We sell small household goods to people in flats who want the floor kept free of dust between proper cleanings. We want to add a mini robot vacuum cleaner: a round, self-driving floor sweeper with its own fan and dust container.

1. Volume: 200,000 a year.
2. Size: at most 260 mm across and 75 mm high, so that it passes under low furniture.
3. Mass: at most 550 g, ready to run.
4. Dirt: dust, hair and fine sand from hard floors. Crumbs and coarse grit are not required. Suction about 200 Pa.
5. Travel: at least 0.2 m/s on open floor. When it meets a wall or a corner it must free itself without help.
6. Mats: it must cross the edge of a thin mat, 2 mm high.
7. Power: a 3.7 V lithium battery, about 3.2 W in use, and at least 0.7 hours on one charge.
8. Charging: from any 5 V, 0.5 A USB supply through a micro-USB B plug, whose grip measures 12 x 8 mm. The robot must not drive or suck while it charges.
9. Control: one press starts it and one press stops it. No app and no setting up.
10. Emptying: the user empties the dust and cleans the filter by hand, without tools.
11. Abuse: a hand leaning on the top with 150 N must not break it.
12. Safety: with the dust container out, a child's finger must not reach the fan.
13. Surroundings: dry rooms.

**Design reasoning**

The hard items pull against each other. The robot has to get out of corners, but the power budget is 3.2 W for driving and suction together. It also has to be low, yet hold a fan, a motor and a dust container. I take a working mass of 425 g, or 4.2 N on the floor, and three load cases: rolling on open floor, pushing against a wall, and a 150 N hand on the top.

**Getting away from a wall with one motor**

The usual layout has two separately driven wheels, a bumper with switches, and a processor. A second drive motor at the same 0.25 A would add 0.25 x 3.7 = 0.9 W and take the robot from 3.2 to 4.1 W. Instead I put both driven wheels in a turret that swivels endlessly, with one motor on the chassis. The gearbox's output shaft comes down through the swivel axis and turns the axle through a crown gear. Turret and axle therefore share the motor as a differential.

On open floor the two wheels hold the turret's heading and the body trails behind. When the body is blocked, one wheel has to let go first. So one has a rubber tyre and the other is bare polypropylene. The bare wheel skids, and the tyre rolls round the swivel axis. Each wheel carries about 1.05 N, and the tyre runs 15 mm from the axis. With a friction of 0.35 on dusty tile it gives 0.35 x 1.05 x 15 = 5.5 mN m, and about 16 on a clean floor, at a friction of 1. I estimate 2 to 3 mN m of resistance. No sensor is needed, and no wire crosses the swivel.

This only works if the turret turns freely. It turns on a greased 5 mm journal and carries its load on a small shoulder, 7.4 mm across. At a friction of 0.1 that costs 2.1 N x 0.1 x 3.3 mm = 0.7 mN m.

The turret sits 65 mm ahead of the centre, and two plain idlers run 55 mm behind it on a 140 mm track. The axle lies in a nylon rocker that tilts 3 degrees each way, so the robot stands on three points without springs and both wheels keep their load.

**Gearing**

A 130-size brushed motor drives 8:24 onto a crown, 10:30, 10:30 and then 10:20 onto the axle: 54:1. The axle turns at 165 rpm on 26 mm wheels, which is 0.22 m/s. It has 16 mN m rated and 38 peak. With both wheels at the limit of their grip on a clean floor it needs (1.05 + 0.3) x 13 = 17.6 mN m. That is slightly over the rating, but brief and well under the peak. A series resistor limits the stall current to 0.7 A.

The gears are acetal, module 0.5, except one nylon cluster that runs between acetal mates. The gears that drive or are driven by a shaft, both turret wheels and the impeller are pressed onto straight knurls with 0.1 mm of interference. Most of these bores are blind, so the floor is the stop and the closed end takes a central gate without a knit line.

**The fan over the drawer**

With this drawer, a fan behind it in the same plane would need a 57 mm turret hole, 125 mm of drawer and an 82 mm spiral in line. That is 264 mm, over the limit before any wall, and a shorter drawer would hold less. So the fan goes above the drawer. The stack is drawer lid at 20.5 mm, tunnel roof at 23.5, spiral to 37, motor to 57 with its terminals above, and shell top at 63.5.

The impeller is 46 mm across and turns at 8,500 rpm, so its rim moves at 20.5 m/s. Density times rim speed squared is 1.2 x 20.5² = 504 Pa, and I count on 40% of it, 200 Pa. A 60 mm impeller of the same height and speed would need about (60/46)⁴ = 2.9 times the torque, 2 mN m, where the motor is rated for 0.7.

At about 1 l/s the air rises through a 60 x 5 mm mouth at 3.3 m/s. It passes over the drawer's front wall, where dirt drops, then up through a felt filter and a foam seal into the fan, and out through nine slots in the rim. A soft lip forms the mouth's rear edge, 2.5 mm above the floor.

The drawer pulls out at the rear. Its lid carries the filter and snaps off. Foam and a sprung detent hold the drawer shut, and I expect about 6 N to open it.

**Cell, board and wires**

The job needs 3.2 x 0.7 = 2.2 Wh. A 14500 cell of about 0.7 Ah holds 2.6 Wh and falls short once it has lost 14%. An 18650 of 1.2 Ah holds 4.4 Wh, which is 1.4 hours when new. It lies under a strap, below the board.

The board carries the charger, cell protection, fuses and a momentary switch under the button, which turns a flip-flop on and off. An inverter holds the motor transistor off while the charging lead is live. A voltage detector stops both motors once the cell has stayed below 3.5 V for a second. The 26 AWG leads end in keyed plugs, and those of the motors lie in moulded forks.

**Making 200,000 a year**

At this number most of the pieces are injection moulded. Most housings are ABS, which is stiff and takes tapping screws. The drawer, its lid, the wheels and the impeller are polypropylene. I shape the pieces for straight-pull moulds: the base's drawer rails are formed through openings in its roof, and only the top shell needs a slide, for the charging window. The two stepped shafts are cold-headed steel with knurled seats. Felt and foam are die-cut. Motors, cell, switch, plugs, pins and screws are bought, and every screw is the same 2.6 x 8.

**Assembly and service**

The drive unit is built and closed on its own, and so is the fan unit. Idlers, seal and intake strip go into the base first. Then come the drive unit, fan unit, cell, board, plugs, button and shell, with five screws from below. The drawer goes in last. Those five screws open the robot. A new cell then takes four more, two in the board and two in the strap; three others free the intake strip and lip.

**Check against the brief**

1. Volume: the processes suit it, but cycle and assembly times are still to be worked out; not costed.
2. Size: met, 230 mm across and 65 mm high over the button.
3. Mass: to be weighed. My budget is 425 g, but the pieces add up to about 470 g. Both are under 550.
4. Dirt and 200 Pa: to be tested.
5. Speed: not yet shown over the whole charge, to be measured. It is 0.22 m/s at 3.7 V and falls with the charge. A stall of 0.7 A at 3.7 V means 5.3 ohms in the drive circuit, so running at 0.25 A takes 1.3 V and leaves 2.4 V to turn the motor. At 3.0 V only 1.7 V would be left, for 0.16 m/s. The board therefore stops both motors at 3.5 V, where 2.2 V are left: 0.22 x 2.2 / 2.4 = 0.20 m/s. That only just reaches the limit, on an estimated current; if it measures less, the gearing must be made faster. Escape from corners is to be tested.
6. Mat edge: to be tested. The intake clears 2 mm by 0.5 mm, but the edge may turn the robot aside, and not only on a slippery floor. Pushing both idlers slowly up a firm edge takes 2.1 x 0.66 = 1.4 N, and the bare wheel skids at about 0.45 N of thrust. Unless momentum proves enough, that wheel needs more grip and the steering must be reckoned anew.
7. Power and running time: 1.4 hours by calculation with a new cell, less what the stop at 3.5 V leaves unused, against 0.7; to be tested.
8. Charging: the plug's grip fits, as the window is about 12.5 x 8.5 mm at its narrowest. The charger and the lock on the motors are to be tested.
9. Control: met by the board's logic. With a latching switch left on when the cell runs out, the robot would start by itself as soon as the charging lead is pulled. So the switch is momentary, and charging, the low-voltage stop or a return of power resets its flip-flop to off.
10. Emptying: met; the drawer and its lid each come off by hand at about 6 N, which bares the felt for cleaning.
11. Hand load: to be tested. Over the turret each wheel takes 75 N, 4.1 mm outside the inner end of the axle's 2.5 mm seat: 308 N mm, or 200 MPa reckoned over the knurl's crests. The roots are stressed higher, so their depth and the steel's yield strength have to be fixed first. Right over an idler it is worse. The 2 mm pin is held 7 mm to each side of the roller's middle, and with the load spread along the hub it sees 75 x (7 - 2.8) = 315 N mm, or 400 MPa. An unhardened pin may bend at that, so the idler pins are hardened to at least 550 HV and yield only above 1,000 MPa. A standing person would still bend the axle.
12. Finger: met at the grille only. Slots of 3.5 mm guard the blades, and the middle of the grille is closed. But with the drawer out, the rear rail openings, about 6 x 10 mm, lead into the fan's duct some 27 mm from the impeller. A comb across the duct must keep small fingers out. With a 9 mm shaft, as on the drive motor, the impeller's nose would turn almost flush in a 7 mm hole there, where a fingertip could touch it. So the fan motor's shaft is 6.5 mm long, and the nose ends 1 mm above the grille. The bore is then 3.9 mm deep instead of 6.4, and this shorter press fit needs a test.
13. Dry rooms: met; nothing is sealed against water.

I accept some weak spots. The drawer holds only about 65 ml, little for this class. There is no timer: a forgotten robot runs until the low-voltage stop cuts in.

One I do not accept: there is no drop sensor, so stairs must be shut off, and a falling robot could hit someone. Sensors round the rim must stop both motors at an edge; their number and reach have to be worked out. Nor do I accept that steering by chance may sweep a bare, even room in a repeating round and leave the rest dusty: coverage is to be tested, and the steering changed if it does.

Open points, not yet in the model that follows. They hold up its release:
- drop sensors
- comb in the fan's duct

design.py (build123d, millimetres) builds the pieces and their assembly, and ends with product, the parts list, where each made piece names the folder of its shop programs. Its other words: bodies: what moves as one, the first standing still; joins: how the copies of a body hold; joints: a tree, each at 0 in the pose drawn; after: joints that move first; holds_by: the pair that keeps a setting, or hand, or load; lifted: off the floor for this move; stops: copies that meet at the end of a range; couples: gears, screws, belts and cables; followers: pushed along until they touch; rolls: how it runs on the floor; cables: drawn only; order: each copy with the way it comes from, and how far; show: about six seconds of the product at work; comes_out: pulls right out; along: threaded on before the wire is fixed; limbs: a latch, tab or flap that bends as part of its piece; yearly: how many are made in a year; spec: the ratings, loads, sizes and flows of such a product; drives: what moves each axis; tolerances: datums, sizes and fits that matter, by piece. Part 1 of 2:

FILE: design.py
"""Mini robot vacuum cleaner: a bump-and-go drive turret, two idlers, a radial fan and a dust drawer under a round shell.

The front (drive end) is -x. Housings have their origin on the floor under their own axis, so their heights are heights above the floor.
"""
from collections import namedtuple
from functools import cache
from math import acos, cos, degrees, pi, radians, sin, tan

from build123d import *


# Mouldings and their screws
WALL = 1.6
DRAFT = 1
SCREW_D, SCREW_L, SCREW_HEAD = 2.6, 8, 4.9
BOSS_D, PILOT_D, CLEAR_D, PIN_DRAFT = 5.5, 2.1, 2.9, 0.6
PILOT_DEPTH = 8.5
NEST = 1  # a boss stands this deep in the piece that is screwed to it
TOWER_D, DRIVER_D = 8.8, 5.8  # hollow towers take the screws and the driver

# Top shell
BODY_R = 115
SHELL_WALL = 1.8
RIM_Z = 5  # ground clearance
EDGE_R, EDGE_Z = 113.7, 51  # where the wall meets the shoulder
CREST_R, CREST_Z = 100, 62
VALLEY_R, VALLEY_Z = 96, 59.3
RING_R, RING_Z = 95, 60.1
DISC_R, TOP_Z = 73.5, 63.5
DISC_GROOVE_W, DISC_GROOVE_DEPTH = 1, 0.6
EDGE_BLEND, CREST_BLEND, FINE_BLEND = 1.5, 0.8, 0.5
GROOVES, GROOVE_FIRST, GROOVE_W, GROOVE_DEPTH = 3, 90, 4.5, 1.3
NOTCH_W, NOTCH_FOOT_W, NOTCH_Z = 52.5, 54, 21
SLOTS, SLOT_PITCH, SLOT_FOOT_W, SLOT_TOP_W, SLOT_Z = 9, 5.8, 3.6, 2.2, 36.5
SHELL_SCREWS, SHELL_SCREW_R, SHELL_BOSS_Z, SHELL_PILOT_Z = 5, 102, 46, 58
PORT_ANGLE, PORT_W, PORT_H = 210, 12.5, 8.5  # clears the 12 x 8 grip of a micro-USB B plug
LAMP_ASIDE, LAMP_HOLE_D = 10.5, 2.5

# Start button
BUTTON_Y, BUTTON_L, BUTTON_W, BUTTON_R, BUTTON_Z = -56, 21, 16, 4, 65
BUTTON_PLAY, BUTTON_GUIDE_Z, BUTTON_GRIP = 0.4, 59, 1.3

# Base
BASE_R, BASE_RIM_Z = 112.8, 12
FLOOR_Z = RIM_Z + WALL
TUNNEL_W, TUNNEL_WALL, ROOF_Z = 52.8, 2.4, 21.9
DECK_Z = ROOF_Z + WALL
MOUTH_X, MOUTH_L, MOUTH_W, MOUTH_Z = -14.5, 5, 60, 2.5  # 1 l/s rises through it at 3.3 m/s, which lifts fine sand
THROAT_W = 38
STRIP_SCREWS, STRIP_BOSS_Z = [(-22.5, 0), (MOUTH_X, 35.5), (MOUTH_X, -35.5)], 11.5
RAIL_Y, RAIL_Z, RAIL_SPANS = 21.8, 9.5, [(-7, 14), (101, BODY_R)]
RAMP_L, RAMP_TIP_Z = 8, 5.5
LUG_X = 108  # the rear rails leave the tunnel's wall here
DETENT_ROOT_X, DETENT_X, DETENT_W, DETENT_CATCH = -7, 5.2, 8, 0.6

# Dust drawer: its end is the block in the rim
DRAWER_W, DRAWER_Z, DRAWER_R = 51.5, 20.5, 114.2
PANEL_W, PANEL_Z, KEEL_BLEND = 43, 17.5, 2
LUG_W, LUG_BLEND = 4, 0.7
NOSE_X, NOSE_LEAD, WEIR_Z, TRAY_WALL = -10.3, 1.5, 12.5, 1.5
FRAME_Z = DRAWER_Z - TRAY_WALL
WINDOW_W, WINDOW_R, FILTER_W, FILTER_R, FILTER_T = 40, 2, 46, 3, 1
SEAL_W, SEAL_R, SEAL_T = 47, 5, 2
CLIPS_X, CLIP_W, CLIP_T, CLIP_Y, CLIP_TIP_Z = (16, 92), 6, 0.9, 23.6, 11.6  # the lid's four sprung clips
BARB_Y, BARB_Z, BARB_FLANK, LID_CATCH = 24.2, 12.6, 35, 0.25  # 6 N lifts the lid straight off (3 to 8 with the scatter), half that from one end
CLIP_PRELOAD = 0.05  # the barbs are drawn free, this far into the wall, and centre the lid
LID_RIB_H, DAM_X, KEY_X = 3, -2, 76
DRAWER_TRAVEL = 130

# Fan
FAN_X, IMPELLER_R, BLADES, EYE_R, FAN_GAP = 55, 23, 15, 14, 1
SCROLL_R, SCROLL_SHIFT, SCROLL_Z = 41, 3, 37  # a two-centre spiral
DUCT_W, TONGUE_ANGLE, TONGUE_FLARE, SCROLL_WALL = 53, 20, 50, 2.3
FAN_SCREWS = [(-36, 38), (30, 38), (-39, -37), (41, -40)]
FAN_MOTOR_Z, CLAMP_SPAN, CLAMP_W = 32, 29, 10
FAN_FORK = (-19, -24)
EYE_SPOKES, SPOKE_W, EYE_RINGS, EYE_SLOT_W = 6, 2, 2, 3.5
PROP_X, PROP_D, PROP_GAP = -38.5, 6, 0.4

# 130 motor
MOTOR_D, MOTOR_FLATS, MOTOR_L, MOTOR_CAP_L = 20.1, 15.1, 25, 5
MOTOR_BOSS_D, MOTOR_BOSS_H, MOTOR_SHAFT_L = 6.1, 1.6, 9
FAN_SHAFT_L = 6.5  # keeps the impeller's nose above the closed middle of the grille
MOTOR_REAR_D, MOTOR_REAR_H = 10, 2.3  # the end cap's boss
MOTOR_TAG_X, MOTOR_TAG_L, CAPACITOR_Y = 6.6, 3, -6.4

# Gears, 54:1 from motor to axle
MODULE, PRESSURE_ANGLE, SHIFT, THINNING = 0.5, 20, 0.3, 0.04
MOTOR_TEETH, CROWN_TEETH, PINION_TEETH, SPUR_TEETH, AXLE_TEETH = 8, 24, 10, 30, 20
CENTRES = MODULE * (PINION_TEETH + SPUR_TEETH) / 2  # thinning and the bearings' play give the backlash
END_PLAY = 0.15
SHAFT_D, RUN_BORE, SEAT_BORE = 2, 2.1, 2.05
ACETAL_PRESS, PP_PRESS = 0.1, 0.1  # press fits, all on straight knurls and measured over their crests
BORE_BAND, KNURL_BAND = 0.035, 0.02  # each way, on the pressed bores and on the crests
CLOSED_END = 1  # a pressed hub's bore is blind: its floor is the stop, and takes a central gate that leaves no knit line
SHAFT_KNURL_D = 1.8  # passes through the shaft's bearing
SPUR_FACE, PINION_FACE, MOTOR_PINION_L, TURRET_PINION_L, CROWN_DISC = 3, 4, 5.5, 5, 1.5
HUB_D, WIDE_HUB_D, GEAR_WEB, SPUR_RIM_R = 4.6, 6.2, 1.5, 5.5

# Turret and wheels
TURRET_X, TURRET_R, TURRET_GAP, FLANGE_R = -65, 27.5, 1, 30
AXLE_Z, TURRET_FOOT_Z, TURRET_TOP_Z, COLLAR_Z = 13, 4, 29, 12.2
WHEEL_R, WHEEL_Y, TYRE_W, WHEEL_HUB_L, WHEEL_RIM_R, WHEEL_RIDGE_R = 13, 15, 7, 8.8, 10.8, 11.5
TYRE_STRETCH = 0.2
AXLE_D, AXLE_COLLAR_D, CROWN_KNURL_D = 3, 4.4, 3.2
WHEEL_KNURL_D, GUIDE_KNURL_D = 2.8, 2.5  # unlike, so that the tyred wheel fits only on the crown's side
JOURNAL_D, JOURNAL_Z, THRUST_D, THRUST_Z = 5, 35, 7.4, 24  # greased: the turret swivels under 1 mN m, so the body is free to trail
SLEEVE_D, SLEEVE_GAP = 8.2, 0.8  # the gearbox's sleeve reaches down into a well round the journal
ROCK, ROCK_Z, TRUNNION_D = 3, 18, 4  # the axle rocks about the level of the crown's mesh, which keeps its depth
ROCKER_L, ROCKER_W, ROCKER_WALL, ROCKER_FOOT_Z, ROCKER_PLAY = 17.2, 20.8, 1.5, 10, 0.2
TURRET_SCREWS = [(-18, 0), (18, 0)]
TURRET_PINION_Z, TURRET_SHAFT_L = 16, 22
IDLER_X, IDLER_TRACK, IDLER_R, IDLER_W, IDLER_HUB_L, IDLER_BORE, IDLER_PIN_L = 55, 140, 12, 10, 11.2, 2.2, 24
CATCH_Y, CATCH_Z, CATCH_T, CATCH_LEAN, PIN_SLOT_W = 10, 11.3, 1, 5.5, 2.8
IDLERS = [(IDLER_X, side * IDLER_TRACK / 2) for side in (1, -1)]

# Gearbox, measured from the turret's axis
CASE_Z, SPLIT_Z, LID_Z = 29.6, 42.3, 52
FOOT_Z = CASE_Z + NEST + WALL
CASE_W, CASE_FROM_Y, CASE_TO_Y = 27, -12, 60.5
OUTPUT_Z, SPUR_Z, CROWN_Z = 35.1, 36.5, 40  # undersides of the three gears
GEAR_PIN_Z, GEAR_PIN_L = 31.5, 18
GEAR_PINS = [(0, CENTRES), (0, 2 * CENTRES)]
DRIVE_MOTOR_Y, CRADLE_RIBS_Y = 33.6, (38, 51)
CASE_SCREW_SPAN, CASE_SCREW_Y = 37, 46
CASE_SCREWS = [(0, -17), (-CASE_SCREW_SPAN / 2, CASE_SCREW_Y), (CASE_SCREW_SPAN / 2, CASE_SCREW_Y)]
CASE_FEET = [(0, -37), (-22, 32), (22, 32)]
DRIVE_FORK = (0, 5)

# Cell and board
CELL_X, CELL_Z, CELL_D, CELL_L = -35, 16.4, 18.4, 65  # 18650 cell
CRADLE_L, CRADLE_W, CRADLE_Z, STRAP_SPAN, STRAP_Z = 69, 19, 14, 34, 19
PAD_W, PAD_R, PAD_T, PAD_SQUEEZE = 10, 1, 2, 0.6
STRAP_SCREWS = [(CELL_X, BUTTON_Y + side * STRAP_SPAN / 2) for side in (1, -1)]
BOARD_Z, BOARD_T, BOARD_W, BOARD_END_X, BOARD_PORT_R = 38, 1.6, 28, 17, 110.5
BOARD_TOP_Z = BOARD_Z + BOARD_T
BOARD_SCREWS = [(-82, -49), (11, BUTTON_Y)]
BOARD_PINS, BOARD_PIN_D, REST_D = [(-77.5, -66), (8, -45.5)], 2, 7  # two more rests, whose pins locate the board
PORT_Z = BOARD_TOP_Z + 1.4
SWITCH_W, SWITCH_H, SWITCH_OUT, SWITCH_STEM, SWITCH_TRAVEL = 8.5, 8.2, 12.5, 3.3, 2.5
SWITCH_PIN, SWITCH_ROW = 2.5, 5
DRIVE_SOCKET, FAN_SOCKET, CELL_SOCKET = (-50, -46.5), (-18, -46.5), (-57, -65)
Plug = namedtuple("Plug", "ways pitch length width socket_h height hole_d")
MOTOR_PLUG, CELL_PLUG = Plug(2, 2, 5.9, 4.5, 6, 8, 0.75), Plug(4, 2.5, 12.4, 5.75, 7, 9.8, 0.95)  # JST PH and JST XH
WIRE_D = 1.3  # 26 AWG

UP = Align.CENTER, Align.CENTER, Align.MIN
DOWN = Align.CENTER, Align.CENTER, Align.MAX


def polar(r, angle):
    return r * cos(radians(angle)), r * sin(radians(angle))


def shifted(places, dx, dy=0):
    return [(x + dx, y + dy) for x, y in places]


SHELL_BOSSES = [polar(SHELL_SCREW_R, 180 + 360 * k / SHELL_SCREWS) for k in range(SHELL_SCREWS)]


# Moulded features. Each narrows by its draft from root to tip.
def post(places, root, tip, d, draft=DRAFT, mode=Mode.ADD):
    """Round bosses, or the holes of core pins; d is the diameter at the tip."""
    height = abs(tip - root)
    with Locations(*[Location((x, y, root), (0 if tip > root else 180, 0, 0)) for x, y in places]):
        if draft:
            Cone(d / 2 + height * tan(radians(draft)), d / 2, height, align=UP, mode=mode)
        else:
            Cylinder(d / 2, height, align=UP, mode=mode)


def bore(places, root, tip, d, lead=0.3):
    """Parallel holes with a lead-in at their mouth."""
    post(places, root, tip, d, 0, Mode.SUBTRACT)
    if lead:
        post(places, root, root + (lead if tip > root else -lead), d, 45, Mode.SUBTRACT)


def pilot(places, root, tip):
    """Cored holes for the tapping screws, of pilot size half way along the thread."""
    slope = 2 * tan(radians(PIN_DRAFT))
    post(places, root, tip, PILOT_D - slope * (abs(tip - root) - 3), PIN_DRAFT, Mode.SUBTRACT)
    post(places, root, root + (0.4 if tip > root else -0.4), PILOT_D - 0.1, 45, Mode.SUBTRACT)


def prism(outline, root, tip, draft=DRAFT, mode=Mode.ADD):
    """Walls, ribs and pockets; the outline is that of the root."""
    neutral = Plane((0, 0, root), z_dir=(0, 0, tip - root))
    solids = [Solid.extrude(Pos(0, 0, root) * face, (0, 0, tip - root)) for face in outline.faces()]
    if draft:
        solids = [s.draft([f for f in s.faces() if abs(f.normal_at().Z) < 0.5], neutral, draft) for s in solids]
    add(solids, mode=mode)


def patch(length, width, *places, r=0):
    """Rectangles with corner radius r about the places."""
    with BuildSketch() as outline:
        with Locations(*places or [(0, 0)]):
            RectangleRounded(length, width, r) if r else Rectangle(length, width)
    return outline.sketch


def span(x0, x1, width, y=0, r=0):
    return patch(x1 - x0, width, ((x0 + x1) / 2, y), r=r)


def turned(profile, mode=Mode.ADD):
    """A solid of revolution about z, from its corners (r, z)."""
    with BuildSketch(Plane.XZ) as section:
        Polygon(*profile, align=None)
    revolve(section.sketch, Axis.Z, mode=mode)


def wire_fork(x, y, root, along_x):
    post([(x, y + s) if along_x else (x + s, y) for s in (-2.6, 2.6)], root, root + 4.5, 2.4)


# Top shell and button
@cache
def shell_room():
    """What lies inside the shell, less its bosses, the button's guide and the pads behind the grooves."""
    with BuildPart() as room:
        turned([(0, RIM_Z), (BODY_R - SHELL_WALL, RIM_Z), (EDGE_R - SHELL_WALL, EDGE_Z - 0.9), (CREST_R - 0.4, CREST_Z - 2), (VALLEY_R + 1.2, VALLEY_Z - SHELL_WALL),
                (RING_R, VALLEY_Z - SHELL_WALL), (RING_R - 1, RING_Z - 1.65), (DISC_R + 1, TOP_Z - SHELL_WALL), (0, TOP_Z - SHELL_WALL)])
        for plane in shoulder_planes():
            add(plane.offset(-SHELL_WALL - 1) * extrude(patch(17, GROOVE_W + 2), 2, taper=-35, mode=Mode.PRIVATE), mode=Mode.SUBTRACT)
        post(SHELL_BOSSES, CREST_Z, SHELL_BOSS_Z, BOSS_D, mode=Mode.SUBTRACT)
        prism(button_outline(BUTTON_PLAY + WALL), TOP_Z, BUTTON_GUIDE_Z, mode=Mode.SUBTRACT)
    return room.part


def shoulder_planes():
    """A plane on the middle of the shoulder at each groove, x running down the slope."""
    slope = Vector(EDGE_R - CREST_R, 0, EDGE_Z - CREST_Z).normalized()
    middle = Vector(EDGE_R + CREST_R, 0, EDGE_Z + CREST_Z) / 2
    normal = slope.cross(Vector(0, 1, 0))
    angles = [GROOVE_FIRST + 360 * k / GROOVES for k in range(GROOVES)]
    return [Plane(middle.rotate(Axis.Z, a), slope.rotate(Axis.Z, a), normal.rotate(Axis.Z, a)) for a in angles]


def groove_section():
    """Across a shoulder groove: sloping flanks, blended into its floor and into the shoulder."""
    lip, above = GROOVE_W / 2 + GROOVE_DEPTH * tan(radians(37)), 0.4
    with BuildSketch() as groove:
        with BuildLine():
            half = FilletPolyline((0, -GROOVE_DEPTH), (GROOVE_W / 2, -GROOVE_DEPTH), (lip, -0.1), (lip + 2, above), radius=FINE_BLEND)
            Line(half @ 1, (0, above))
            mirror(about=Plane.YZ)
        make_face()
    return groove.sketch


def button_outline(grow=0):
    return patch(BUTTON_L + 2 * grow, BUTTON_W + 2 * grow, (0, BUTTON_Y), r=BUTTON_R + grow)


def vent_outline():
    """The drawer's notch and the comb of exhaust slots above it, as (y, z)."""
    with BuildSketch() as vent:
        Polygon((-NOTCH_FOOT_W / 2, RIM_Z), (NOTCH_FOOT_W / 2, RIM_Z), (NOTCH_W / 2, NOTCH_Z), (-NOTCH_W / 2, NOTCH_Z), align=None)
        with GridLocations(SLOT_PITCH, 0, SLOTS, 1):
            Polygon((-SLOT_FOOT_W / 2, NOTCH_Z), (SLOT_FOOT_W / 2, NOTCH_Z), (SLOT_TOP_W / 2, SLOT_Z), (-SLOT_TOP_W / 2, SLOT_Z), align=None)
        fillet(vent.vertices().filter_by_position(Axis.Y, NOTCH_Z - 1, SLOT_Z + 1), 0.6)
    return vent.sketch


def port_pins():
    """The charging window and the lamp's hole, from outside the wall inward."""
    with BuildPart() as pins:
        with BuildSketch(Plane((*polar(BODY_R, PORT_ANGLE), PORT_Z), (*polar(1, PORT_ANGLE + 90), 0), (*polar(-1, PORT_ANGLE), 0))):
            RectangleRounded(PORT_W + 0.2, PORT_H + 0.2, 2)
            with Locations((LAMP_ASIDE, 0)):
                Circle(LAMP_HOLE_D / 2 + 0.1)
        extrude(amount=5, taper=2)
    return pins.part


@cache
def make_top_shell():
    groove_z = TOP_Z - DISC_GROOVE_DEPTH
    with BuildPart() as shell:
        with BuildSketch(Plane.XZ) as section:
            Polygon((0, RIM_Z), (BODY_R, RIM_Z), (EDGE_R, EDGE_Z), (CREST_R, CREST_Z), (CREST_R - 1.4, CREST_Z), (VALLEY_R + 0.4, VALLEY_Z), (VALLEY_R - 0.4, VALLEY_Z),
                    (RING_R, RING_Z), (DISC_R + 1.2, TOP_Z), (DISC_R + DISC_GROOVE_W / 2, TOP_Z), (DISC_R + 0.3, groove_z), (DISC_R - 0.3, groove_z),
                    (DISC_R - DISC_GROOVE_W / 2, TOP_Z), (0, TOP_Z), align=None)
            for r, blend in ((EDGE_R, EDGE_BLEND), (CREST_R, CREST_BLEND), (CREST_R - 1.4, CREST_BLEND), (RING_R, CREST_BLEND)):
                fillet(section.vertices().filter_by_position(Axis.X, r - 0.01, r + 0.01), blend)
        revolve()
        for plane in shoulder_planes():
            extrude(Plane(plane.origin, plane.y_dir, plane.x_dir) * groove_section(), 12, both=True, mode=Mode.SUBTRACT)
        add(shell_room(), mode=Mode.SUBTRACT)
        extrude(Plane.YZ.offset(CREST_R) * vent_outline(), BODY_R, dir=(1, 0, 0), mode=Mode.SUBTRACT)
        prism(button_outline(BUTTON_PLAY), BUTTON_GUIDE_Z, TOP_Z, mode=Mode.SUBTRACT)
        disc = shell.faces().filter_by(Plane.XY).group_by(Axis.Z)[-1].sort_by(SortBy.AREA)[-1]
        fillet(disc.inner_wires()[0].edges(), FINE_BLEND)
        add(port_pins(), mode=Mode.SUBTRACT)
        pilot(SHELL_BOSSES, SHELL_BOSS_Z, SHELL_PILOT_Z)
    return shell.part


BUTTON_FLANGE_Z = BUTTON_GUIDE_Z - 1.8
STEM_TOP_Z = BOARD_TOP_Z + SWITCH_OUT


@cache
def make_start_button():
    with BuildPart() as button:
        prism(button_outline(), BUTTON_FLANGE_Z, BUTTON_Z)
        fillet(button.edges().group_by(Axis.Z)[-1], 0.9)
        prism(button_outline(1.5), BUTTON_FLANGE_Z, BUTTON_FLANGE_Z + 1.2, 0)  # flange that keeps it in
        prism(button_outline(-WALL), BUTTON_FLANGE_Z, BUTTON_Z - WALL, mode=Mode.SUBTRACT)
        post([(0, BUTTON_Y)], BUTTON_Z - WALL, STEM_TOP_Z - BUTTON_GRIP, 6.2, 0.6)
        post([(0, BUTTON_Y)], STEM_TOP_Z, BUTTON_Z - WALL, 2.8, 0.6, Mode.SUBTRACT)
        prism(patch(SWITCH_STEM - 0.05, SWITCH_STEM - 0.05, (0, BUTTON_Y)), STEM_TOP_Z - BUTTON_GRIP, STEM_TOP_Z, 0, Mode.SUBTRACT)  # grips the switch's stem
    return button.part


# Base
@cache
def scroll_outline(grow=0, duct=True):
    """The fan's spiral with its outlet duct, about the fan's axis."""
    near, far, side, end = SCROLL_R - SCROLL_SHIFT + grow, SCROLL_R + SCROLL_SHIFT + grow, DUCT_W / 2 + grow, BODY_R - FAN_X + 10
    flare, across = Vector(polar(1, TONGUE_FLARE)), Vector(polar(1, TONGUE_FLARE + 90))
    off_centre = (SCROLL_R - SCROLL_SHIFT) * sin(radians(TONGUE_ANGLE - TONGUE_FLARE)) + grow
    tongue = Vector(-SCROLL_SHIFT, 0) + across * off_centre + flare * (near**2 - off_centre**2) ** 0.5
    outlet = Vector(SCROLL_SHIFT + (far**2 - side**2) ** 0.5, -side)
    with BuildSketch() as scroll:
        with BuildLine():
            ThreePointArc(tongue, (-SCROLL_SHIFT, near), (-SCROLL_R - grow, 0))
            ThreePointArc((-SCROLL_R - grow, 0), (SCROLL_SHIFT, -far), outlet)
            if duct:
                Polyline(outlet, (end, -side), (end, side), tongue + flare * ((side - tongue.Y) / flare.Y), tongue)
            else:
                Line(outlet, tongue)
        make_face()
    return scroll.sketch


def wheel_arch(grow):
    """The room of an idler, or with its wall."""
    r = IDLER_R + 1.5 + grow
    with BuildPart() as arch:
        prism(patch(2 * r + 0.8, IDLER_HUB_L + 1.4 + 2 * grow), RIM_Z, IDLER_R + r)
        fillet(arch.edges().filter_by(Axis.Y).group_by(Axis.Z)[-1], r - 0.5)
        fillet([e for e in arch.edges() if abs(e.center().Y) > 1 and e.center().Z > RIM_Z + 1], 0.6 + grow)
    return arch.part


def pin_slot():
    """An idler's pin goes up between its catches into two seats in the arch, which take the load."""
    with BuildPart() as slot:
        with BuildSketch(Plane.XZ):
            Polygon((-PIN_SLOT_W / 2, RIM_Z), (PIN_SLOT_W / 2, RIM_Z), (SEAT_BORE / 2, IDLER_R), (-SEAT_BORE / 2, IDLER_R), align=None)
            with Locations((0, IDLER_R)):
                Circle(SEAT_BORE / 2)
        extrude(amount=CATCH_Y, both=True)
        prism(patch(10, 2 * CATCH_Y - 2.8), RIM_Z, IDLER_R + 2, 3.5, Mode.INTERSECT)
        prism(patch(PIN_SLOT_W, IDLER_PIN_L + 1.8), RIM_Z, CATCH_Z, CATCH_LEAN)
    return slot.part


def pin_catches():
    """Two pairs of leaning fingers, each of which springs 0.2 as the pin passes, and a stop at each end of the pin."""
    with BuildPart() as catches:
        prism(patch(PIN_SLOT_W + 2 * CATCH_T, 2.8, (0, CATCH_Y), (0, -CATCH_Y)), RIM_Z, CATCH_Z, CATCH_LEAN)
        prism(patch(5, 1.8, (0, IDLER_PIN_L / 2 + 1.1), (0, -IDLER_PIN_L / 2 - 1.1)), RIM_Z, IDLER_R + 1)
    return catches.part


BASE_TOWERS = [(shifted(FAN_SCREWS, FAN_X), SCROLL_Z), (shifted(CASE_FEET, TURRET_X), CASE_Z + NEST), (BOARD_SCREWS, BOARD_Z)]
TOWER_BOSS_H = PILOT_DEPTH + 1.5
MOUTH_END_X = MOUTH_X + MOUTH_L / 2


@cache
def base_hollows():
    """All that is open to the underside of the base."""
    with BuildPart() as hollows:
        with BuildSketch() as pockets:
            with Locations((FAN_X, 0)):
                add(scroll_outline(0.7, duct=False))
            Rectangle(4 * BODY_R, TUNNEL_W + 2 * WALL + 0.6, mode=Mode.SUBTRACT)
            fillet(pockets.vertices(), 0.9)
        prism(pockets.sketch, RIM_Z, ROOF_Z)  # under the spiral, beside the tunnel
        prism(span(NOSE_X - 0.1, BODY_R + 5, TUNNEL_W), RIM_Z, ROOF_Z)  # the drawer's tunnel
        prism(patch_pairs([(LUG_X - 10, LUG_X + 3)], 11.4, 12.6), ROOF_Z, DRAWER_Z + 0.3, mode=Mode.SUBTRACT)  # ribs keep the drawer level on its way in
        prism(patch(MOUTH_L, MOUTH_W, (MOUTH_X, 0), r=2), RIM_Z, ROOF_Z)  # intake hood
        prism(span(MOUTH_X, 0, THROAT_W), RIM_Z, FRAME_Z)
        post(STRIP_SCREWS, RIM_Z, STRIP_BOSS_Z, BOSS_D + 0.3)
        post(SHELL_BOSSES, RIM_Z, SHELL_BOSS_Z - WALL, DRIVER_D)
        for places, top in BASE_TOWERS:
            post(places, RIM_Z, top - TOWER_BOSS_H - WALL, BOSS_D - 0.5)
        post(BOARD_PINS, RIM_Z, BOARD_Z - WALL, REST_D - 3)
        with Locations(*IDLERS):
            add(wheel_arch(0))
            add(pin_slot())
    return hollows.part


def rails():
    """The drawer runs on four rails; the ends of the rear pair show as lugs beside it."""
    (front_x0, front_x1), (rear_x0, _) = RAIL_SPANS
    with BuildSketch() as lugs_plan:
        add(patch_pairs([(LUG_X - 3, BODY_R)], RAIL_Y, RAIL_Y + LUG_W))
        Circle(BODY_R + 0.2, mode=Mode.INTERSECT)
        fillet(lugs_plan.vertices(), LUG_BLEND + 0.2)
    with BuildPart() as tabs:
        prism(lugs_plan.sketch, RIM_Z, RAIL_Z)
        fillet(tabs.edges().group_by(Axis.Z)[-1], LUG_BLEND)
        prism(patch_pairs([(front_x0, front_x1), (rear_x0, LUG_X)], RAIL_Y, TUNNEL_W / 2 + 1.5), RIM_Z, RAIL_Z)
        prism(patch_pairs([(front_x0 + WALL, front_x1 - RAMP_L - 1), (rear_x0 + WALL, LUG_X - 1)], RAIL_Y + WALL, TUNNEL_W / 2), RIM_Z, RAIL_Z - WALL, mode=Mode.SUBTRACT)
        prism(patch_pairs([(LUG_X - 2, LUG_X + 3)], RAIL_Y + WALL, RAIL_Y + LUG_W - 1.2), RIM_Z, RAIL_Z - WALL, mode=Mode.SUBTRACT)
        with BuildSketch(Plane.XZ):
            Polygon((front_x1 - RAMP_L, RAIL_Z), (front_x1, RAMP_TIP_Z), (front_x1, RAIL_Z), align=None)
        extrude(amount=TUNNEL_W, both=True, mode=Mode.SUBTRACT)  # ramps lead the drawer's nose in
    return tabs.part


def rail_windows():
    """Openings in the tunnel's roof through which the rails are moulded."""
    with BuildPart() as windows:
        prism(patch_pairs([(x0 - 2, x1 + 2) for x0, x1 in RAIL_SPANS], RAIL_Y - 2, DUCT_W), SCROLL_Z + 1, RAIL_Z, 3.5)
        prism(patch(4 * BODY_R, DUCT_W + 1), SCROLL_Z + 1, RAIL_Z, mode=Mode.INTERSECT)
    return windows.part


def patch_pairs(spans, y0, y1):
    with BuildSketch() as pairs:
        for x0, x1 in spans:
            with Locations(((x0 + x1) / 2, (y0 + y1) / 2), ((x0 + x1) / 2, -(y0 + y1) / 2)):
                Rectangle(x1 - x0, y1 - y0)
    return pairs.sketch


def eye_openings():
    """The fan's eye: a grille whose slots keep a child's finger from the blades while the drawer is out."""
    with BuildSketch() as eye:
        for k in range(EYE_RINGS):
            outer = EYE_R - k * (EYE_SLOT_W + 1.5)
            Circle(outer)
            Circle(outer - EYE_SLOT_W, mode=Mode.SUBTRACT)
        with PolarLocations(EYE_R / 2, EYE_SPOKES):
            Rectangle(EYE_R + 2, SPOKE_W, mode=Mode.SUBTRACT)
    return eye.sketch


def detent_slit():
    with BuildSketch() as slit:
        add(span(DETENT_ROOT_X, DETENT_X + 4.7, DETENT_W + 2.6))
        add(span(DETENT_ROOT_X, DETENT_X + 3.4, DETENT_W), mode=Mode.SUBTRACT)
    return slit.sketch


def wedge_across(x, tip_z, root_z, tip_w, width, mode):
    """The detent's nose or its notch, with flanks of 35 degrees."""
    half = tip_w / 2 + (root_z - tip_z) / tan(radians(35))
    with BuildSketch(Plane.XZ) as flanks:
        Polygon((x - tip_w / 2, tip_z), (x + tip_w / 2, tip_z), (x + half, root_z), (x - half, root_z), align=None)
    extrude(flanks.sketch, width / 2, both=True, mode=mode)


@cache
def make_base():
    cradle = (CELL_X, BUTTON_Y)
    with BuildPart() as base:
        prism(span(MOUTH_X, BODY_R + 5, TUNNEL_W + 2 * TUNNEL_WALL), RIM_Z, DECK_Z)
        prism(Pos(FAN_X, 0) * scroll_outline(SCROLL_WALL), RIM_Z, SCROLL_Z)
        turned([(0, RIM_Z), (BODY_R, RIM_Z), (BODY_R, BASE_RIM_Z), (BASE_R - 1.5, BASE_RIM_Z), (BASE_R - 1.7, FLOOR_Z + 0.6), (BASE_R - 2.3, FLOOR_Z), (0, FLOOR_Z)])
        turned([(0, RIM_Z), (BASE_R, RIM_Z), (BASE_R - BODY_R + EDGE_R, EDGE_Z), (0, EDGE_Z)], Mode.INTERSECT)  # leans as the shell's wall does
        prism(patch(MOUTH_L + 2 * WALL, MOUTH_W + 2 * WALL, (MOUTH_X, 0), r=2 + WALL), RIM_Z, DECK_Z)
        post([(TURRET_X, 0)], RIM_Z, COLLAR_Z, 2 * (TURRET_R + TURRET_GAP + WALL))  # collar that catches the turret's flange
        post(STRIP_SCREWS, RIM_Z, STRIP_BOSS_Z + WALL, TOWER_D + 0.2)
        post(SHELL_BOSSES, RIM_Z, SHELL_BOSS_Z + NEST, TOWER_D)
        for places, top in BASE_TOWERS:
            post(places, RIM_Z, top - TOWER_BOSS_H, TOWER_D - 0.8)
            post(places, top - TOWER_BOSS_H, top, BOSS_D)
        post(BOARD_PINS, RIM_Z, BOARD_Z, REST_D)
        post(BOARD_PINS, BOARD_Z, BOARD_TOP_Z + 0.2, BOARD_PIN_D)
        post(BOARD_PINS, BOARD_TOP_Z + 0.2, BOARD_TOP_Z + 1, BOARD_PIN_D - 0.8, 25)
        with Locations(*IDLERS):
            add(wheel_arch(WALL))
            add(pin_catches())
        for gussets in (patch(18, 1.2, *BOARD_SCREWS), patch(1.2, 18, *BOARD_SCREWS)):  # take the push of the charging plug
            prism(gussets, RIM_Z, BASE_RIM_Z + 3)

        # Cell cradle
        prism(patch(CRADLE_L + 2 * WALL, CRADLE_W + 2 * WALL, cradle, r=2.6), RIM_Z, CRADLE_Z)
        prism(patch(1.3, STRAP_SPAN, cradle), RIM_Z, CRADLE_Z - 1)
        prism(patch(CRADLE_L + 0.3, CRADLE_W + 0.3, cradle, r=1), CRADLE_Z, FLOOR_Z, mode=Mode.SUBTRACT)
        prism(patch(1.3, CRADLE_W + 1, (CELL_X - 20, BUTTON_Y), (CELL_X + 20, BUTTON_Y)), FLOOR_Z, CRADLE_Z - 2)
        stops = [(CELL_X + end * (CELL_L / 2 + 1.8), BUTTON_Y + side * 4.5) for end in (1, -1) for side in (1, -1)]
        prism(patch(2.8, 1.3, *stops), FLOOR_Z, CRADLE_Z)
        with Locations((*cradle, CELL_Z)):
            Cylinder(CELL_D / 2, CELL_L, rotation=(0, 90, 0), mode=Mode.SUBTRACT)
        post(STRAP_SCREWS, RIM_Z, STRAP_Z + NEST, BOSS_D)

        # Air way
        add(base_hollows(), mode=Mode.SUBTRACT)
        prism(Pos(FAN_X, 0) * scroll_outline(0.25), SCROLL_Z, DECK_Z, mode=Mode.SUBTRACT)
        prism(Pos(FAN_X, 0) * eye_openings(), DECK_Z, ROOF_Z, 3, Mode.SUBTRACT)

        # Rails and sprung detent of the drawer
        add(rails())
        add(rail_windows(), mode=Mode.SUBTRACT)
        prism(detent_slit(), ROOF_Z, DECK_Z, 0, Mode.SUBTRACT)
        wedge_across(DETENT_X, DRAWER_Z - DETENT_CATCH, ROOF_Z, 0.8, DETENT_W - 3, Mode.ADD)

        # Holes
        post([(TURRET_X, 0)], AXLE_Z, RIM_Z, 2 * (TURRET_R + TURRET_GAP), mode=Mode.SUBTRACT)
        bore(SHELL_BOSSES, SHELL_BOSS_Z + NEST, SHELL_BOSS_Z, BOSS_D + 0.3)
        bore(SHELL_BOSSES, SHELL_BOSS_Z, SHELL_BOSS_Z - WALL, CLEAR_D, 0)
        bore(STRIP_SCREWS, STRIP_BOSS_Z + WALL, STRIP_BOSS_Z, CLEAR_D, 0)
        for places, top in BASE_TOWERS:
            pilot(places, top, top - TOWER_BOSS_H)
        pilot(STRAP_SCREWS, STRAP_Z + NEST, FLOOR_Z + 1)
    return base.part


# Intake
def strip_outline(grow=0):
    with BuildSketch() as outline:
        add(span(MOUTH_X - 7 - grow, MOUTH_END_X + 7 + grow, MOUTH_W + 22 + 2 * grow, r=5 + grow))
        with Locations(STRIP_SCREWS[0]):
            Circle(5.5 + grow)
        fillet([v for v in outline.vertices() if v.X < MOUTH_X - 6 and abs(v.Y) < 10 and v.Y], 3)
    return outline.sketch


LIP_T, LIP_SQUEEZE, LIP_Z, BEAD_W = 1, 0.2, MOUTH_Z, 0.8
STRIP_TOP_Z = RIM_Z - LIP_T + LIP_SQUEEZE


@cache
def make_intake_strip():
    with BuildPart() as strip:
        prism(strip_outline(), MOUTH_Z, STRIP_TOP_Z, 0)
        chamfer(strip.edges().group_by(Axis.Z)[0], 0.8)  # rides up over the edge of a mat
        prism(span(MOUTH_X - MOUTH_L / 2, MOUTH_END_X + 1.4, MOUTH_W + 0.4, r=0.5), MOUTH_Z, STRIP_TOP_Z, 0, Mode.SUBTRACT)
        post(STRIP_SCREWS, STRIP_TOP_Z, STRIP_BOSS_Z, BOSS_D)
        pilot(STRIP_SCREWS, STRIP_BOSS_Z, MOUTH_Z + 1.3)
    return strip.part


@cache
def make_scraper_lip():
    """A soft frame that seals the mouth to the base and the drawer. The strip squeezes its bead; its blade is the mouth's rear edge, high enough to pass a mat."""
    with BuildSketch() as bead:
        add(span(MOUTH_X - MOUTH_L / 2 - 1.6, MOUTH_END_X + 3, MOUTH_W + 3.6, r=1.6))
        offset(amount=-BEAD_W, mode=Mode.SUBTRACT)
    with BuildPart() as lip:
        prism(strip_outline(-0.5), STRIP_TOP_Z, RIM_Z, 0)
        prism(bead.sketch, STRIP_TOP_Z, RIM_Z - LIP_T, 30)
        prism(patch(MOUTH_L, MOUTH_W, (MOUTH_X, 0)), RIM_Z - LIP_T, RIM_Z, 0, Mode.SUBTRACT)
        prism(span(MOUTH_END_X, MOUTH_END_X + 1.2, MOUTH_W - 1), STRIP_TOP_Z, LIP_Z, 3)
        bore(STRIP_SCREWS, RIM_Z, RIM_Z - LIP_T, BOSS_D + 0.5, 0)
    return lip.part


# Dust drawer
def drawer_outline(nose, width, r, lead=0):
    with BuildSketch() as outline:
        add(span(nose, BODY_R + 5, width))
        Circle(r, mode=Mode.INTERSECT)
        fillet(outline.vertices().filter_by_position(Axis.X, nose + lead, BODY_R - 1), 0.8)
        if lead:
            chamfer(outline.vertices().group_by(Axis.X)[0], lead)
    return outline.sketch


GRIP_X, GRIP_L, GRIP_W, GRIP_DEPTH = 104, 9, 24, 4  # finger recess under the drawer
TRAY_Y = DRAWER_W / 2 - TRAY_WALL
BARB_SLOPE, CLIP_LEAN = 1 / tan(radians(BARB_FLANK)), 0.1


def at_clips(profile, width):
    """A profile (y, z) at each of the lid's clips, on both sides."""
    with BuildPart() as bars:
        with BuildSketch(*[Plane.YZ.offset(x) for x in CLIPS_X]):
            Polygon(*profile, align=None)
        extrude(amount=width / 2, both=True)
        mirror(about=Plane.XZ)
    return bars.part


def nose_wedge(z, lead):
    with BuildSketch(Plane.XZ) as wedge:
        Polygon((NOSE_X, z), (NOSE_X + lead, z), (NOSE_X, z + lead), align=None)
    return extrude(wedge.sketch, DRAWER_W, both=True, mode=Mode.PRIVATE)


@cache
def make_dust_drawer():
    keel = drawer_outline(NOSE_X, PANEL_W, BODY_R, NOSE_LEAD)
    with BuildSketch(Plane.YZ) as corners:
        with Locations((0, RIM_Z - 0.1)):
            Rectangle(DRAWER_W, KEEL_BLEND, align=UP[1:])
            RectangleRounded(PANEL_W + 0.1, 3 * KEEL_BLEND, KEEL_BLEND + 0.3, align=UP[1:], mode=Mode.SUBTRACT)
    with BuildPart() as shoulder_leads:
        add(nose_wedge(RAIL_Z, NOSE_LEAD))
        prism(keel, RAIL_Z, RAIL_Z + NOSE_LEAD, 0, Mode.SUBTRACT)
    with BuildPart() as panel:
        prism(drawer_outline(GRIP_X, PANEL_W, BODY_R), RAIL_Z, PANEL_Z)
        fillet(panel.edges().group_by(Axis.Z)[-1], 0.6)
    catch_z, seat_y, wall_y = BARB_Z + 0.2, BARB_Y - CLIP_PRELOAD, TRAY_Y + 0.3
    pad_y = seat_y - LID_CATCH
    with BuildPart() as drawer:
        prism(keel, RAIL_Z, RIM_Z)
        chamfer(drawer.edges().group_by(Axis.Z)[0], 0.6)
        extrude(corners.sketch, BODY_R + 1, both=True, mode=Mode.SUBTRACT)  # rounds the block's lower corners
        prism(drawer_outline(NOSE_X, DRAWER_W, DRAWER_R, NOSE_LEAD), RAIL_Z, DRAWER_Z)
        add(shoulder_leads.part, mode=Mode.SUBTRACT)  # the nose finds the rails from below and from the side
        add(panel.part)
        prism(drawer_outline(NOSE_X - 5, DRAWER_W + 5, DRAWER_R - TRAY_WALL), DRAWER_Z, FRAME_Z, 0, Mode.SUBTRACT)  # seat of the filter frame
        prism(drawer_outline(NOSE_X + TRAY_WALL, 2 * TRAY_Y, DRAWER_R - TRAY_WALL - 0.2), FRAME_Z, RAIL_Z + TRAY_WALL, mode=Mode.SUBTRACT)
        prism(drawer_outline(NOSE_X + TRAY_WALL + 0.3, PANEL_W - 2 * TRAY_WALL, DRAWER_R - TRAY_WALL - 0.5), RAIL_Z + TRAY_WALL, RIM_Z + TRAY_WALL, mode=Mode.SUBTRACT)
        prism(span(NOSE_X - 2, NOSE_X + 4, THROAT_W), FRAME_Z, WEIR_Z, mode=Mode.SUBTRACT)  # dirt comes in over this weir
        prism(patch(GRIP_L + 2 * TRAY_WALL, GRIP_W + 2 * TRAY_WALL, (GRIP_X, 0), r=3 + TRAY_WALL), RIM_Z, RIM_Z + GRIP_DEPTH + TRAY_WALL, 3)
        prism(patch(GRIP_L, GRIP_W, (GRIP_X, 0), r=3), RIM_Z, RIM_Z + GRIP_DEPTH, 3, Mode.SUBTRACT)
        add(at_clips([(wall_y, catch_z), (seat_y, catch_z), (pad_y, catch_z + LID_CATCH * BARB_SLOPE), (pad_y + CLIP_LEAN, FRAME_Z - 1),
                      (TRAY_Y, FRAME_Z), (wall_y, FRAME_Z)], CLIP_W + 2))  # pads under which the lid's barbs catch
        prism(patch_pairs([(KEY_X - 0.6, KEY_X + 0.6)], TRAY_Y - 2.7, wall_y), RAIL_Z + TRAY_WALL, FRAME_Z - FILTER_T - 0.3)  # a reversed lid stands high on these keys
    return drawer.part


def clip_windows():
    """Notches in the lid's edge, through which the barbs are moulded; the drawer's pads shut them."""
    with BuildPart() as windows:
        prism(patch_pairs([(x - CLIP_W / 2 - 0.6, x + CLIP_W / 2 + 0.6) for x in CLIPS_X], CLIP_Y, DRAWER_W / 2 + 1), FRAME_Z, DRAWER_Z, -DRAFT)
    return windows.part


def window_panes():
    with BuildSketch() as panes:
        with Locations((FAN_X, 0)):
            with GridLocations((WINDOW_W + WALL) / 3, (WINDOW_W + WALL) / 2, 3, 2):
                RectangleRounded((WINDOW_W - 2 * WALL) / 3, (WINDOW_W - WALL) / 2, 1)
    return panes.sketch


@cache
def make_filter_frame():
    """The drawer's snap-on lid, with the grid that backs the filter."""
    plug_y, back_y, foot_y = TRAY_Y - 0.1, CLIP_Y - CLIP_T, CLIP_Y + CLIP_LEAN
    rise = (BARB_Y - foot_y) * BARB_SLOPE
    with BuildSketch() as ribs:
        add(patch_pairs([(NOSE_X + 2.4, FAN_X - FILTER_W / 2 - 1), (FAN_X + FILTER_W / 2 + 1, GRIP_X + 4)], plug_y - 1.2, plug_y))
        add(patch(CLIP_W + 3, DRAWER_W, *[(x, 0) for x in CLIPS_X]), mode=Mode.SUBTRACT)
    with BuildPart() as frame:
        prism(drawer_outline(NOSE_X + 0.2, DRAWER_W - 0.4, DRAWER_R - TRAY_WALL - 0.2, NOSE_LEAD), FRAME_Z, DRAWER_Z, 0)
        chamfer(frame.edges().group_by(Axis.Z)[-1].sort_by(Axis.X)[0], 0.7)  # lead-in under the seal and the detent
        prism(ribs.sketch, FRAME_Z, FRAME_Z - LID_RIB_H, 2)
        cross_ribs = [(DAM_X, 0), *[(FAN_X + end * (FILTER_W / 2 + 1.8), 0) for end in (1, -1)]]
        prism(patch(1.2, 2 * plug_y - 1, *cross_ribs), FRAME_Z, FRAME_Z - LID_RIB_H + 0.2, 2)  # two back the seal; the first dams the inlet when the robot lies on its top
        add(at_clips([(back_y, FRAME_Z), (back_y + CLIP_LEAN, CLIP_TIP_Z), (foot_y, CLIP_TIP_Z), (BARB_Y, CLIP_TIP_Z + rise), (BARB_Y, BARB_Z),
                      (foot_y, BARB_Z + rise), (CLIP_Y, FRAME_Z)], CLIP_W))
        add(clip_windows(), mode=Mode.SUBTRACT)
        prism(patch(7, DETENT_W + 2, (DETENT_X, 0), r=1), FRAME_Z, FRAME_Z - 0.6, 20)
        wedge_across(DETENT_X, DRAWER_Z - DETENT_CATCH - 0.15, DRAWER_Z, 0.5, DETENT_W - 1, Mode.SUBTRACT)
        prism(window_panes(), FRAME_Z, DRAWER_Z, 0, Mode.SUBTRACT)
    return frame.part


@cache
def make_filter():
    with BuildPart() as felt:
        extrude(patch(FILTER_W, FILTER_W, r=FILTER_R), FILTER_T)
    return felt.part


@cache
def make_inlet_seal():
    # Soft open-cell polyurethane foam, 5 kPa at 30% squeeze: it presses the lid with 3 N, and 6 N pulls the drawer past seal and detent
    with BuildPart() as seal:
        with BuildSketch():
            RectangleRounded(SEAL_W, SEAL_W, SEAL_R)
            RectangleRounded(WINDOW_W, WINDOW_W, WINDOW_R, mode=Mode.SUBTRACT)
        extrude(amount=SEAL_T)
    return seal.part


# Fan
IMPELLER_FOOT_Z, IMPELLER_TOP_Z = DECK_Z + FAN_GAP, SCROLL_Z - FAN_GAP
IMPELLER_WALL, BACK_R, SHROUD_R, BLADE_MID_R, BLADE_SWEEP = 1.2, 18.5, 19.5, 19, 30
DISH_Z, IMPELLER_NOSE_Z = FAN_MOTOR_Z - WALL - FAN_GAP, FAN_MOTOR_Z - FAN_SHAFT_L - CLOSED_END


def impeller_underside():
    """The cone between back plate and inlet ring, inside which the blades hang from the plate."""
    with BuildPart() as cone:
        turned([(0, IMPELLER_FOOT_Z), (SHROUD_R, IMPELLER_FOOT_Z), (SHROUD_R, IMPELLER_FOOT_Z + IMPELLER_WALL),
                (BACK_R, IMPELLER_TOP_Z - IMPELLER_WALL), (BACK_R, IMPELLER_TOP_Z), (0, IMPELLER_TOP_Z)])
    return cone.part


@cache
def make_impeller():
    """Backward-curved blades join a dished back plate to the inlet ring; it turns anticlockwise seen from above."""
    with BuildSketch() as blade:
        with BuildLine(mode=Mode.PRIVATE) as camber:
            ThreePointArc(polar(EYE_R, 0), polar(BLADE_MID_R, -0.6 * BLADE_SWEEP), polar(IMPELLER_R - 0.8, -0.9 * BLADE_SWEEP))
        SlotArc(camber.edges()[0], IMPELLER_WALL + 0.1)
    with BuildPart() as hanging:
        prism(blade.sketch, IMPELLER_TOP_Z, IMPELLER_FOOT_Z)
        add(impeller_underside(), mode=Mode.INTERSECT)
    with BuildPart() as standing:
        prism(blade.sketch, IMPELLER_FOOT_Z, IMPELLER_TOP_Z)
        add(impeller_underside(), mode=Mode.SUBTRACT)
    back_z, dish_r = IMPELLER_TOP_Z - IMPELLER_WALL, MOTOR_D / 2 + 3
    with BuildPart() as impeller:
        turned([(0, IMPELLER_NOSE_Z), (2.5, IMPELLER_NOSE_Z), (2.8, DISH_Z - IMPELLER_WALL), (dish_r + 0.9, DISH_Z - IMPELLER_WALL), (dish_r + 3.1, back_z), (BACK_R, back_z),
                (BACK_R, IMPELLER_TOP_Z), (0, IMPELLER_TOP_Z)])
        turned([(SHROUD_R, IMPELLER_FOOT_Z), (IMPELLER_R, IMPELLER_FOOT_Z), (IMPELLER_R, IMPELLER_FOOT_Z + IMPELLER_WALL), (SHROUD_R, IMPELLER_FOOT_Z + IMPELLER_WALL)])
        with PolarLocations(0, BLADES):
            add([hanging.part, standing.part])
        turned([(0, DISH_Z), (dish_r, DISH_Z), (dish_r + 2.2, IMPELLER_TOP_Z), (0, IMPELLER_TOP_Z)], Mode.SUBTRACT)  # the dish clears the motor's seat
        bore([(0, 0)], DISH_Z, IMPELLER_NOSE_Z + CLOSED_END, SHAFT_D - PP_PRESS)
    return impeller.part


def motor_outline(grow=0):
    with BuildSketch() as outline:
        Circle(MOTOR_D / 2 + grow)
        Rectangle(2 * MOTOR_D, MOTOR_FLATS + 2 * grow, mode=Mode.INTERSECT)
    return outline.sketch


CLAMP_SCREWS = [(0, side * CLAMP_SPAN / 2) for side in (1, -1)]
COVER_TOP_Z, CLAMP_Z, PROP_Z = SCROLL_Z + WALL, FAN_MOTOR_Z + MOTOR_L, TOP_Z - SHELL_WALL - PROP_GAP


@cache
def make_fan_cover():
    with BuildSketch() as plate:
        add(scroll_outline(WALL + 0.1))
        for x, y in FAN_SCREWS:
            SlotCenterPoint((0.86 * x, 0.86 * y), (x, y), 8)
        with Locations((-FAN_X, 0)):
            Circle(EDGE_R - SHELL_WALL, mode=Mode.INTERSECT)
    with BuildSketch() as step:
        add(scroll_outline(0.05))
        add(scroll_outline(-1.1), mode=Mode.SUBTRACT)
        with Locations((-FAN_X, 0)):
            Circle(EDGE_R - SHELL_WALL - 2, mode=Mode.INTERSECT)
    with BuildPart() as cover:
        prism(plate.sketch, SCROLL_Z, COVER_TOP_Z, 0)
        prism(step.sketch, SCROLL_Z - 1.2, SCROLL_Z, 0)  # stepped joint inside the spiral's wall
        prism(motor_outline(WALL + 0.1), SCROLL_Z, FAN_MOTOR_Z - WALL)
        prism(motor_outline(0.2), COVER_TOP_Z, FAN_MOTOR_Z, mode=Mode.SUBTRACT)
        bore([(0, 0)], FAN_MOTOR_Z, FAN_MOTOR_Z - WALL, MOTOR_BOSS_D + 0.1)
        post(CLAMP_SCREWS, COVER_TOP_Z, CLAMP_Z, BOSS_D)
        post(CLAMP_SCREWS, SCROLL_Z, CLAMP_Z - PILOT_DEPTH - WALL, CLEAR_D, mode=Mode.SUBTRACT)
        pilot(CLAMP_SCREWS, CLAMP_Z, CLAMP_Z - PILOT_DEPTH)
        bore(FAN_SCREWS, COVER_TOP_Z, SCROLL_Z, CLEAR_D + 0.2, 0)
        wire_fork(*FAN_FORK, COVER_TOP_Z, True)
        post([(PROP_X, 0)], COVER_TOP_Z, PROP_Z, PROP_D, PIN_DRAFT)  # catches the shell's top when a hand leans on it
        post([(PROP_X, 0)], PROP_Z, COVER_TOP_Z, PROP_D - 2 * WALL, PIN_DRAFT, Mode.SUBTRACT)
    return cover.part

@cache
def make_motor_clamp():
    with BuildPart() as clamp:
        with BuildSketch():
            SlotCenterToCenter(CLAMP_SPAN, CLAMP_W, rotation=90)
            RectangleRounded(2 * MOTOR_TAG_X + 7, MOTOR_REAR_D + 6, 4)
            RectangleRounded(2 * MOTOR_TAG_X + 2, MOTOR_REAR_D + 0.4, 2, mode=Mode.SUBTRACT)  # clears the motor's rear boss and its tags
            with Locations(*CLAMP_SCREWS):
                Circle(CLEAR_D / 2 + 0.1, mode=Mode.SUBTRACT)
        extrude(amount=WALL)
    return clamp.part


# Gears
def involute(angle):
    return tan(angle) - angle


def half_tooth(teeth, shift, r):
    """Half the angle that an involute tooth takes up at radius r."""
    alpha, pitch_r = radians(PRESSURE_ANGLE), MODULE * teeth / 2
    return (pi / 2 + 2 * shift * tan(alpha) - THINNING / MODULE) / teeth + involute(alpha) - involute(acos(min(pitch_r * cos(alpha) / r, 1)))


def gear_outline(teeth, shift):
    """Involute spur teeth, the first on +x."""
    pitch_r = MODULE * teeth / 2
    tip_r, root_r = pitch_r + MODULE * (1 + shift), pitch_r - MODULE * (1.25 - shift)
    foot_r = max(pitch_r * cos(radians(PRESSURE_ANGLE)), root_r)
    with BuildSketch() as gear:
        with BuildLine():
            for k in range(teeth):
                at = lambda r, side, n=k: polar(r, 360 * n / teeth + side * degrees(half_tooth(teeth, shift, r)))
                for side in (-1, 1):
                    ThreePointArc(at(foot_r, side), at((foot_r + tip_r) / 2, side), at(tip_r, side))
                    if foot_r > root_r:
                        Line(at(root_r, side), at(foot_r, side))
                Line(at(tip_r, -1), at(tip_r, 1))
                Line(at(root_r, 1), at(root_r, -1, k + 1))
        make_face()
    return gear.sketch


def crown_levels(pinion):
    """How far the tips and the roots of a crown gear's teeth lie from its pinion's axis."""
    pitch_r = MODULE * pinion / 2
    return pitch_r - MODULE * (1 - SHIFT) + 0.1, pitch_r + MODULE * (1.3 + SHIFT)


def crown_radii(teeth):
    return 0.95 * MODULE * teeth / 2, 1.2 * MODULE * teeth / 2


def crown_tooth(teeth, pinion):
    """A face-gear tooth on +x, hanging down from z = 0: at each radius it is the rack that rolls on the pinion there."""
    tip, root = crown_levels(pinion)
    inner, outer = crown_radii(teeth)
    sections = []
    for r in (inner, (2 * inner + outer) / 3, outer):
        roll_r = r * pinion / teeth
        slope = tan(acos(MODULE * pinion / 2 * cos(radians(PRESSURE_ANGLE)) / roll_r))
        half = lambda depth: max(pi * r / teeth - roll_r * half_tooth(pinion, SHIFT, roll_r) - 0.06 + (depth - roll_r) * slope, 0.05)
        foot = min(half(root), 0.47 * pi * r / teeth * 2)
        corners = [(r, -foot, 0), (r, foot, 0), (r, half(tip), tip - root), (r, -half(tip), tip - root)]
        sections.append(Wire.make_polygon(corners))
    return Solid.make_loft(sections, ruled=True)


@cache
def make_motor_pinion():
    with BuildPart() as pinion:
        extrude(gear_outline(MOTOR_TEETH, SHIFT), MOTOR_PINION_L)
        bore([(0, 0)], 0, MOTOR_PINION_L - CLOSED_END, SHAFT_D - ACETAL_PRESS, 0.2)
    return pinion.part


@cache
def make_turret_pinion():
    with BuildPart() as pinion:
        extrude(gear_outline(PINION_TEETH, SHIFT), TURRET_PINION_L)
        bore([(0, 0)], TURRET_PINION_L, CLOSED_END, SHAFT_KNURL_D - ACETAL_PRESS)
    return pinion.part


OUTPUT_L = TURRET_PINION_Z + TURRET_SHAFT_L + 2 * CLOSED_END - OUTPUT_Z


@cache
def make_output_gear():
    with BuildPart() as gear:
        prism(gear_outline(SPUR_TEETH, -SHIFT), OUTPUT_L - SPUR_FACE, OUTPUT_L, 0)
        turned([(WIDE_HUB_D / 2, OUTPUT_L - SPUR_FACE), (SPUR_RIM_R + 0.1, OUTPUT_L - SPUR_FACE),
                (SPUR_RIM_R, OUTPUT_L - GEAR_WEB), (WIDE_HUB_D / 2 + 0.1, OUTPUT_L - GEAR_WEB)], Mode.SUBTRACT)
        post([(0, 0)], OUTPUT_L - SPUR_FACE, 0, WIDE_HUB_D, 0)  # the turret hangs on it when the robot is lifted
        bore([(0, 0)], 0, OUTPUT_L - CLOSED_END, SHAFT_KNURL_D - ACETAL_PRESS)
    return gear.part


@cache
def make_spur_cluster():
    top = PINION_FACE + SPUR_FACE
    with BuildPart() as gear:
        extrude(gear_outline(PINION_TEETH, SHIFT), PINION_FACE)
        prism(gear_outline(SPUR_TEETH, -SHIFT), PINION_FACE, top, 0)
        turned([(HUB_D / 2 + 0.1, PINION_FACE + GEAR_WEB), (SPUR_RIM_R, PINION_FACE + GEAR_WEB), (SPUR_RIM_R + 0.1, top), (HUB_D / 2, top)], Mode.SUBTRACT)
        bore([(0, 0)], 0, top, RUN_BORE)
    return gear.part


CROWN_ROOT = SPLIT_Z + crown_levels(MOTOR_TEETH)[1] - CROWN_Z


@cache
def make_crown_cluster():
    with BuildPart() as gear:
        extrude(gear_outline(PINION_TEETH, SHIFT), CROWN_ROOT)
        post([(0, 0)], CROWN_ROOT, CROWN_ROOT + CROWN_DISC, 2 * crown_radii(CROWN_TEETH)[1] + 0.4, 0)
        with Locations((0, 0, CROWN_ROOT)), PolarLocations(0, CROWN_TEETH):
            add(crown_tooth(CROWN_TEETH, MOTOR_TEETH))
        bore([(0, 0)], 0, CROWN_ROOT + CROWN_DISC, RUN_BORE)
    return gear.part


AXLE_CROWN_Y = crown_levels(PINION_TEETH)[1]
AXLE_CROWN_L = ROCKER_W / 2 - ROCKER_WALL - 0.1 - AXLE_CROWN_Y  # its hub thrusts on the rocker, which sets the depth of the mesh


@cache
def make_axle_crown():
    with BuildPart() as gear:
        post([(0, 0)], 0, CROWN_DISC, 2 * crown_radii(AXLE_TEETH)[1] + 0.4, 0)
        post([(0, 0)], CROWN_DISC, AXLE_CROWN_L, WIDE_HUB_D)
        with PolarLocations(0, AXLE_TEETH):
            add(crown_tooth(AXLE_TEETH, PINION_TEETH))
        bore([(0, 0)], 0, AXLE_CROWN_L, CROWN_KNURL_D - ACETAL_PRESS)
    return gear.part


# Steel shafts, with straight knurls under what is pressed on; each knurl is drawn at its crests
def stepped(start, end, *steps):
    """The profile of a shaft with chamfered ends; each step is (diameter, from, to), with a cone to the next."""
    flanks = [(d / 2, z) for d, *ends in steps for z in ends]
    return [(0, start), (flanks[0][0] - 0.2, start), *flanks, (flanks[-1][0] - 0.2, end), (0, end)]


SHAFT_KNURLS = (0.3, TURRET_PINION_L - CLOSED_END - 0.3), (TURRET_SHAFT_L + CLOSED_END - OUTPUT_L + 0.3, TURRET_SHAFT_L - 0.3)
TURRET_SHAFT_PROFILE = stepped(0, TURRET_SHAFT_L, (SHAFT_KNURL_D, *SHAFT_KNURLS[0]), (SHAFT_D, SHAFT_KNURLS[0][1] + 0.3, SHAFT_KNURLS[1][0] - 0.3), (SHAFT_KNURL_D, *SHAFT_KNURLS[1]))
AXLE_END, AXLE_JOURNAL_END, AXLE_COLLAR_Y = WHEEL_Y + WHEEL_HUB_L / 2 - CLOSED_END, ROCKER_W / 2, AXLE_CROWN_Y - 1.4
AXLE_KNURLS = (0.3 - AXLE_END, -AXLE_JOURNAL_END - 0.5), (AXLE_CROWN_Y, AXLE_CROWN_Y + AXLE_CROWN_L - 0.4), (AXLE_JOURNAL_END + 0.5, AXLE_END - 0.3)
AXLE_PROFILE = stepped(-AXLE_END, AXLE_END, (GUIDE_KNURL_D, *AXLE_KNURLS[0]), (AXLE_D, -AXLE_JOURNAL_END, AXLE_COLLAR_Y - 0.3), (AXLE_COLLAR_D, AXLE_COLLAR_Y, AXLE_CROWN_Y),
                       (CROWN_KNURL_D, *AXLE_KNURLS[1]), (AXLE_D, AXLE_CROWN_Y + AXLE_CROWN_L, AXLE_JOURNAL_END), (WHEEL_KNURL_D, *AXLE_KNURLS[2]))


@cache
def make_turret_shaft():
    with BuildPart() as shaft:
        turned(TURRET_SHAFT_PROFILE)
    return shaft.part


@cache
def make_drive_axle():
    with BuildPart() as axle:
        turned(AXLE_PROFILE)
    return axle.part


# Turret
ROCKER_TOP_Z, BOX_RIB = ROCK_Z + TRUNNION_D / 2, 1.6
BOX_X = ROCKER_L / 2 + ROCKER_PLAY + BOX_RIB / 2  # the cross ribs that carry the rocker's trunnions
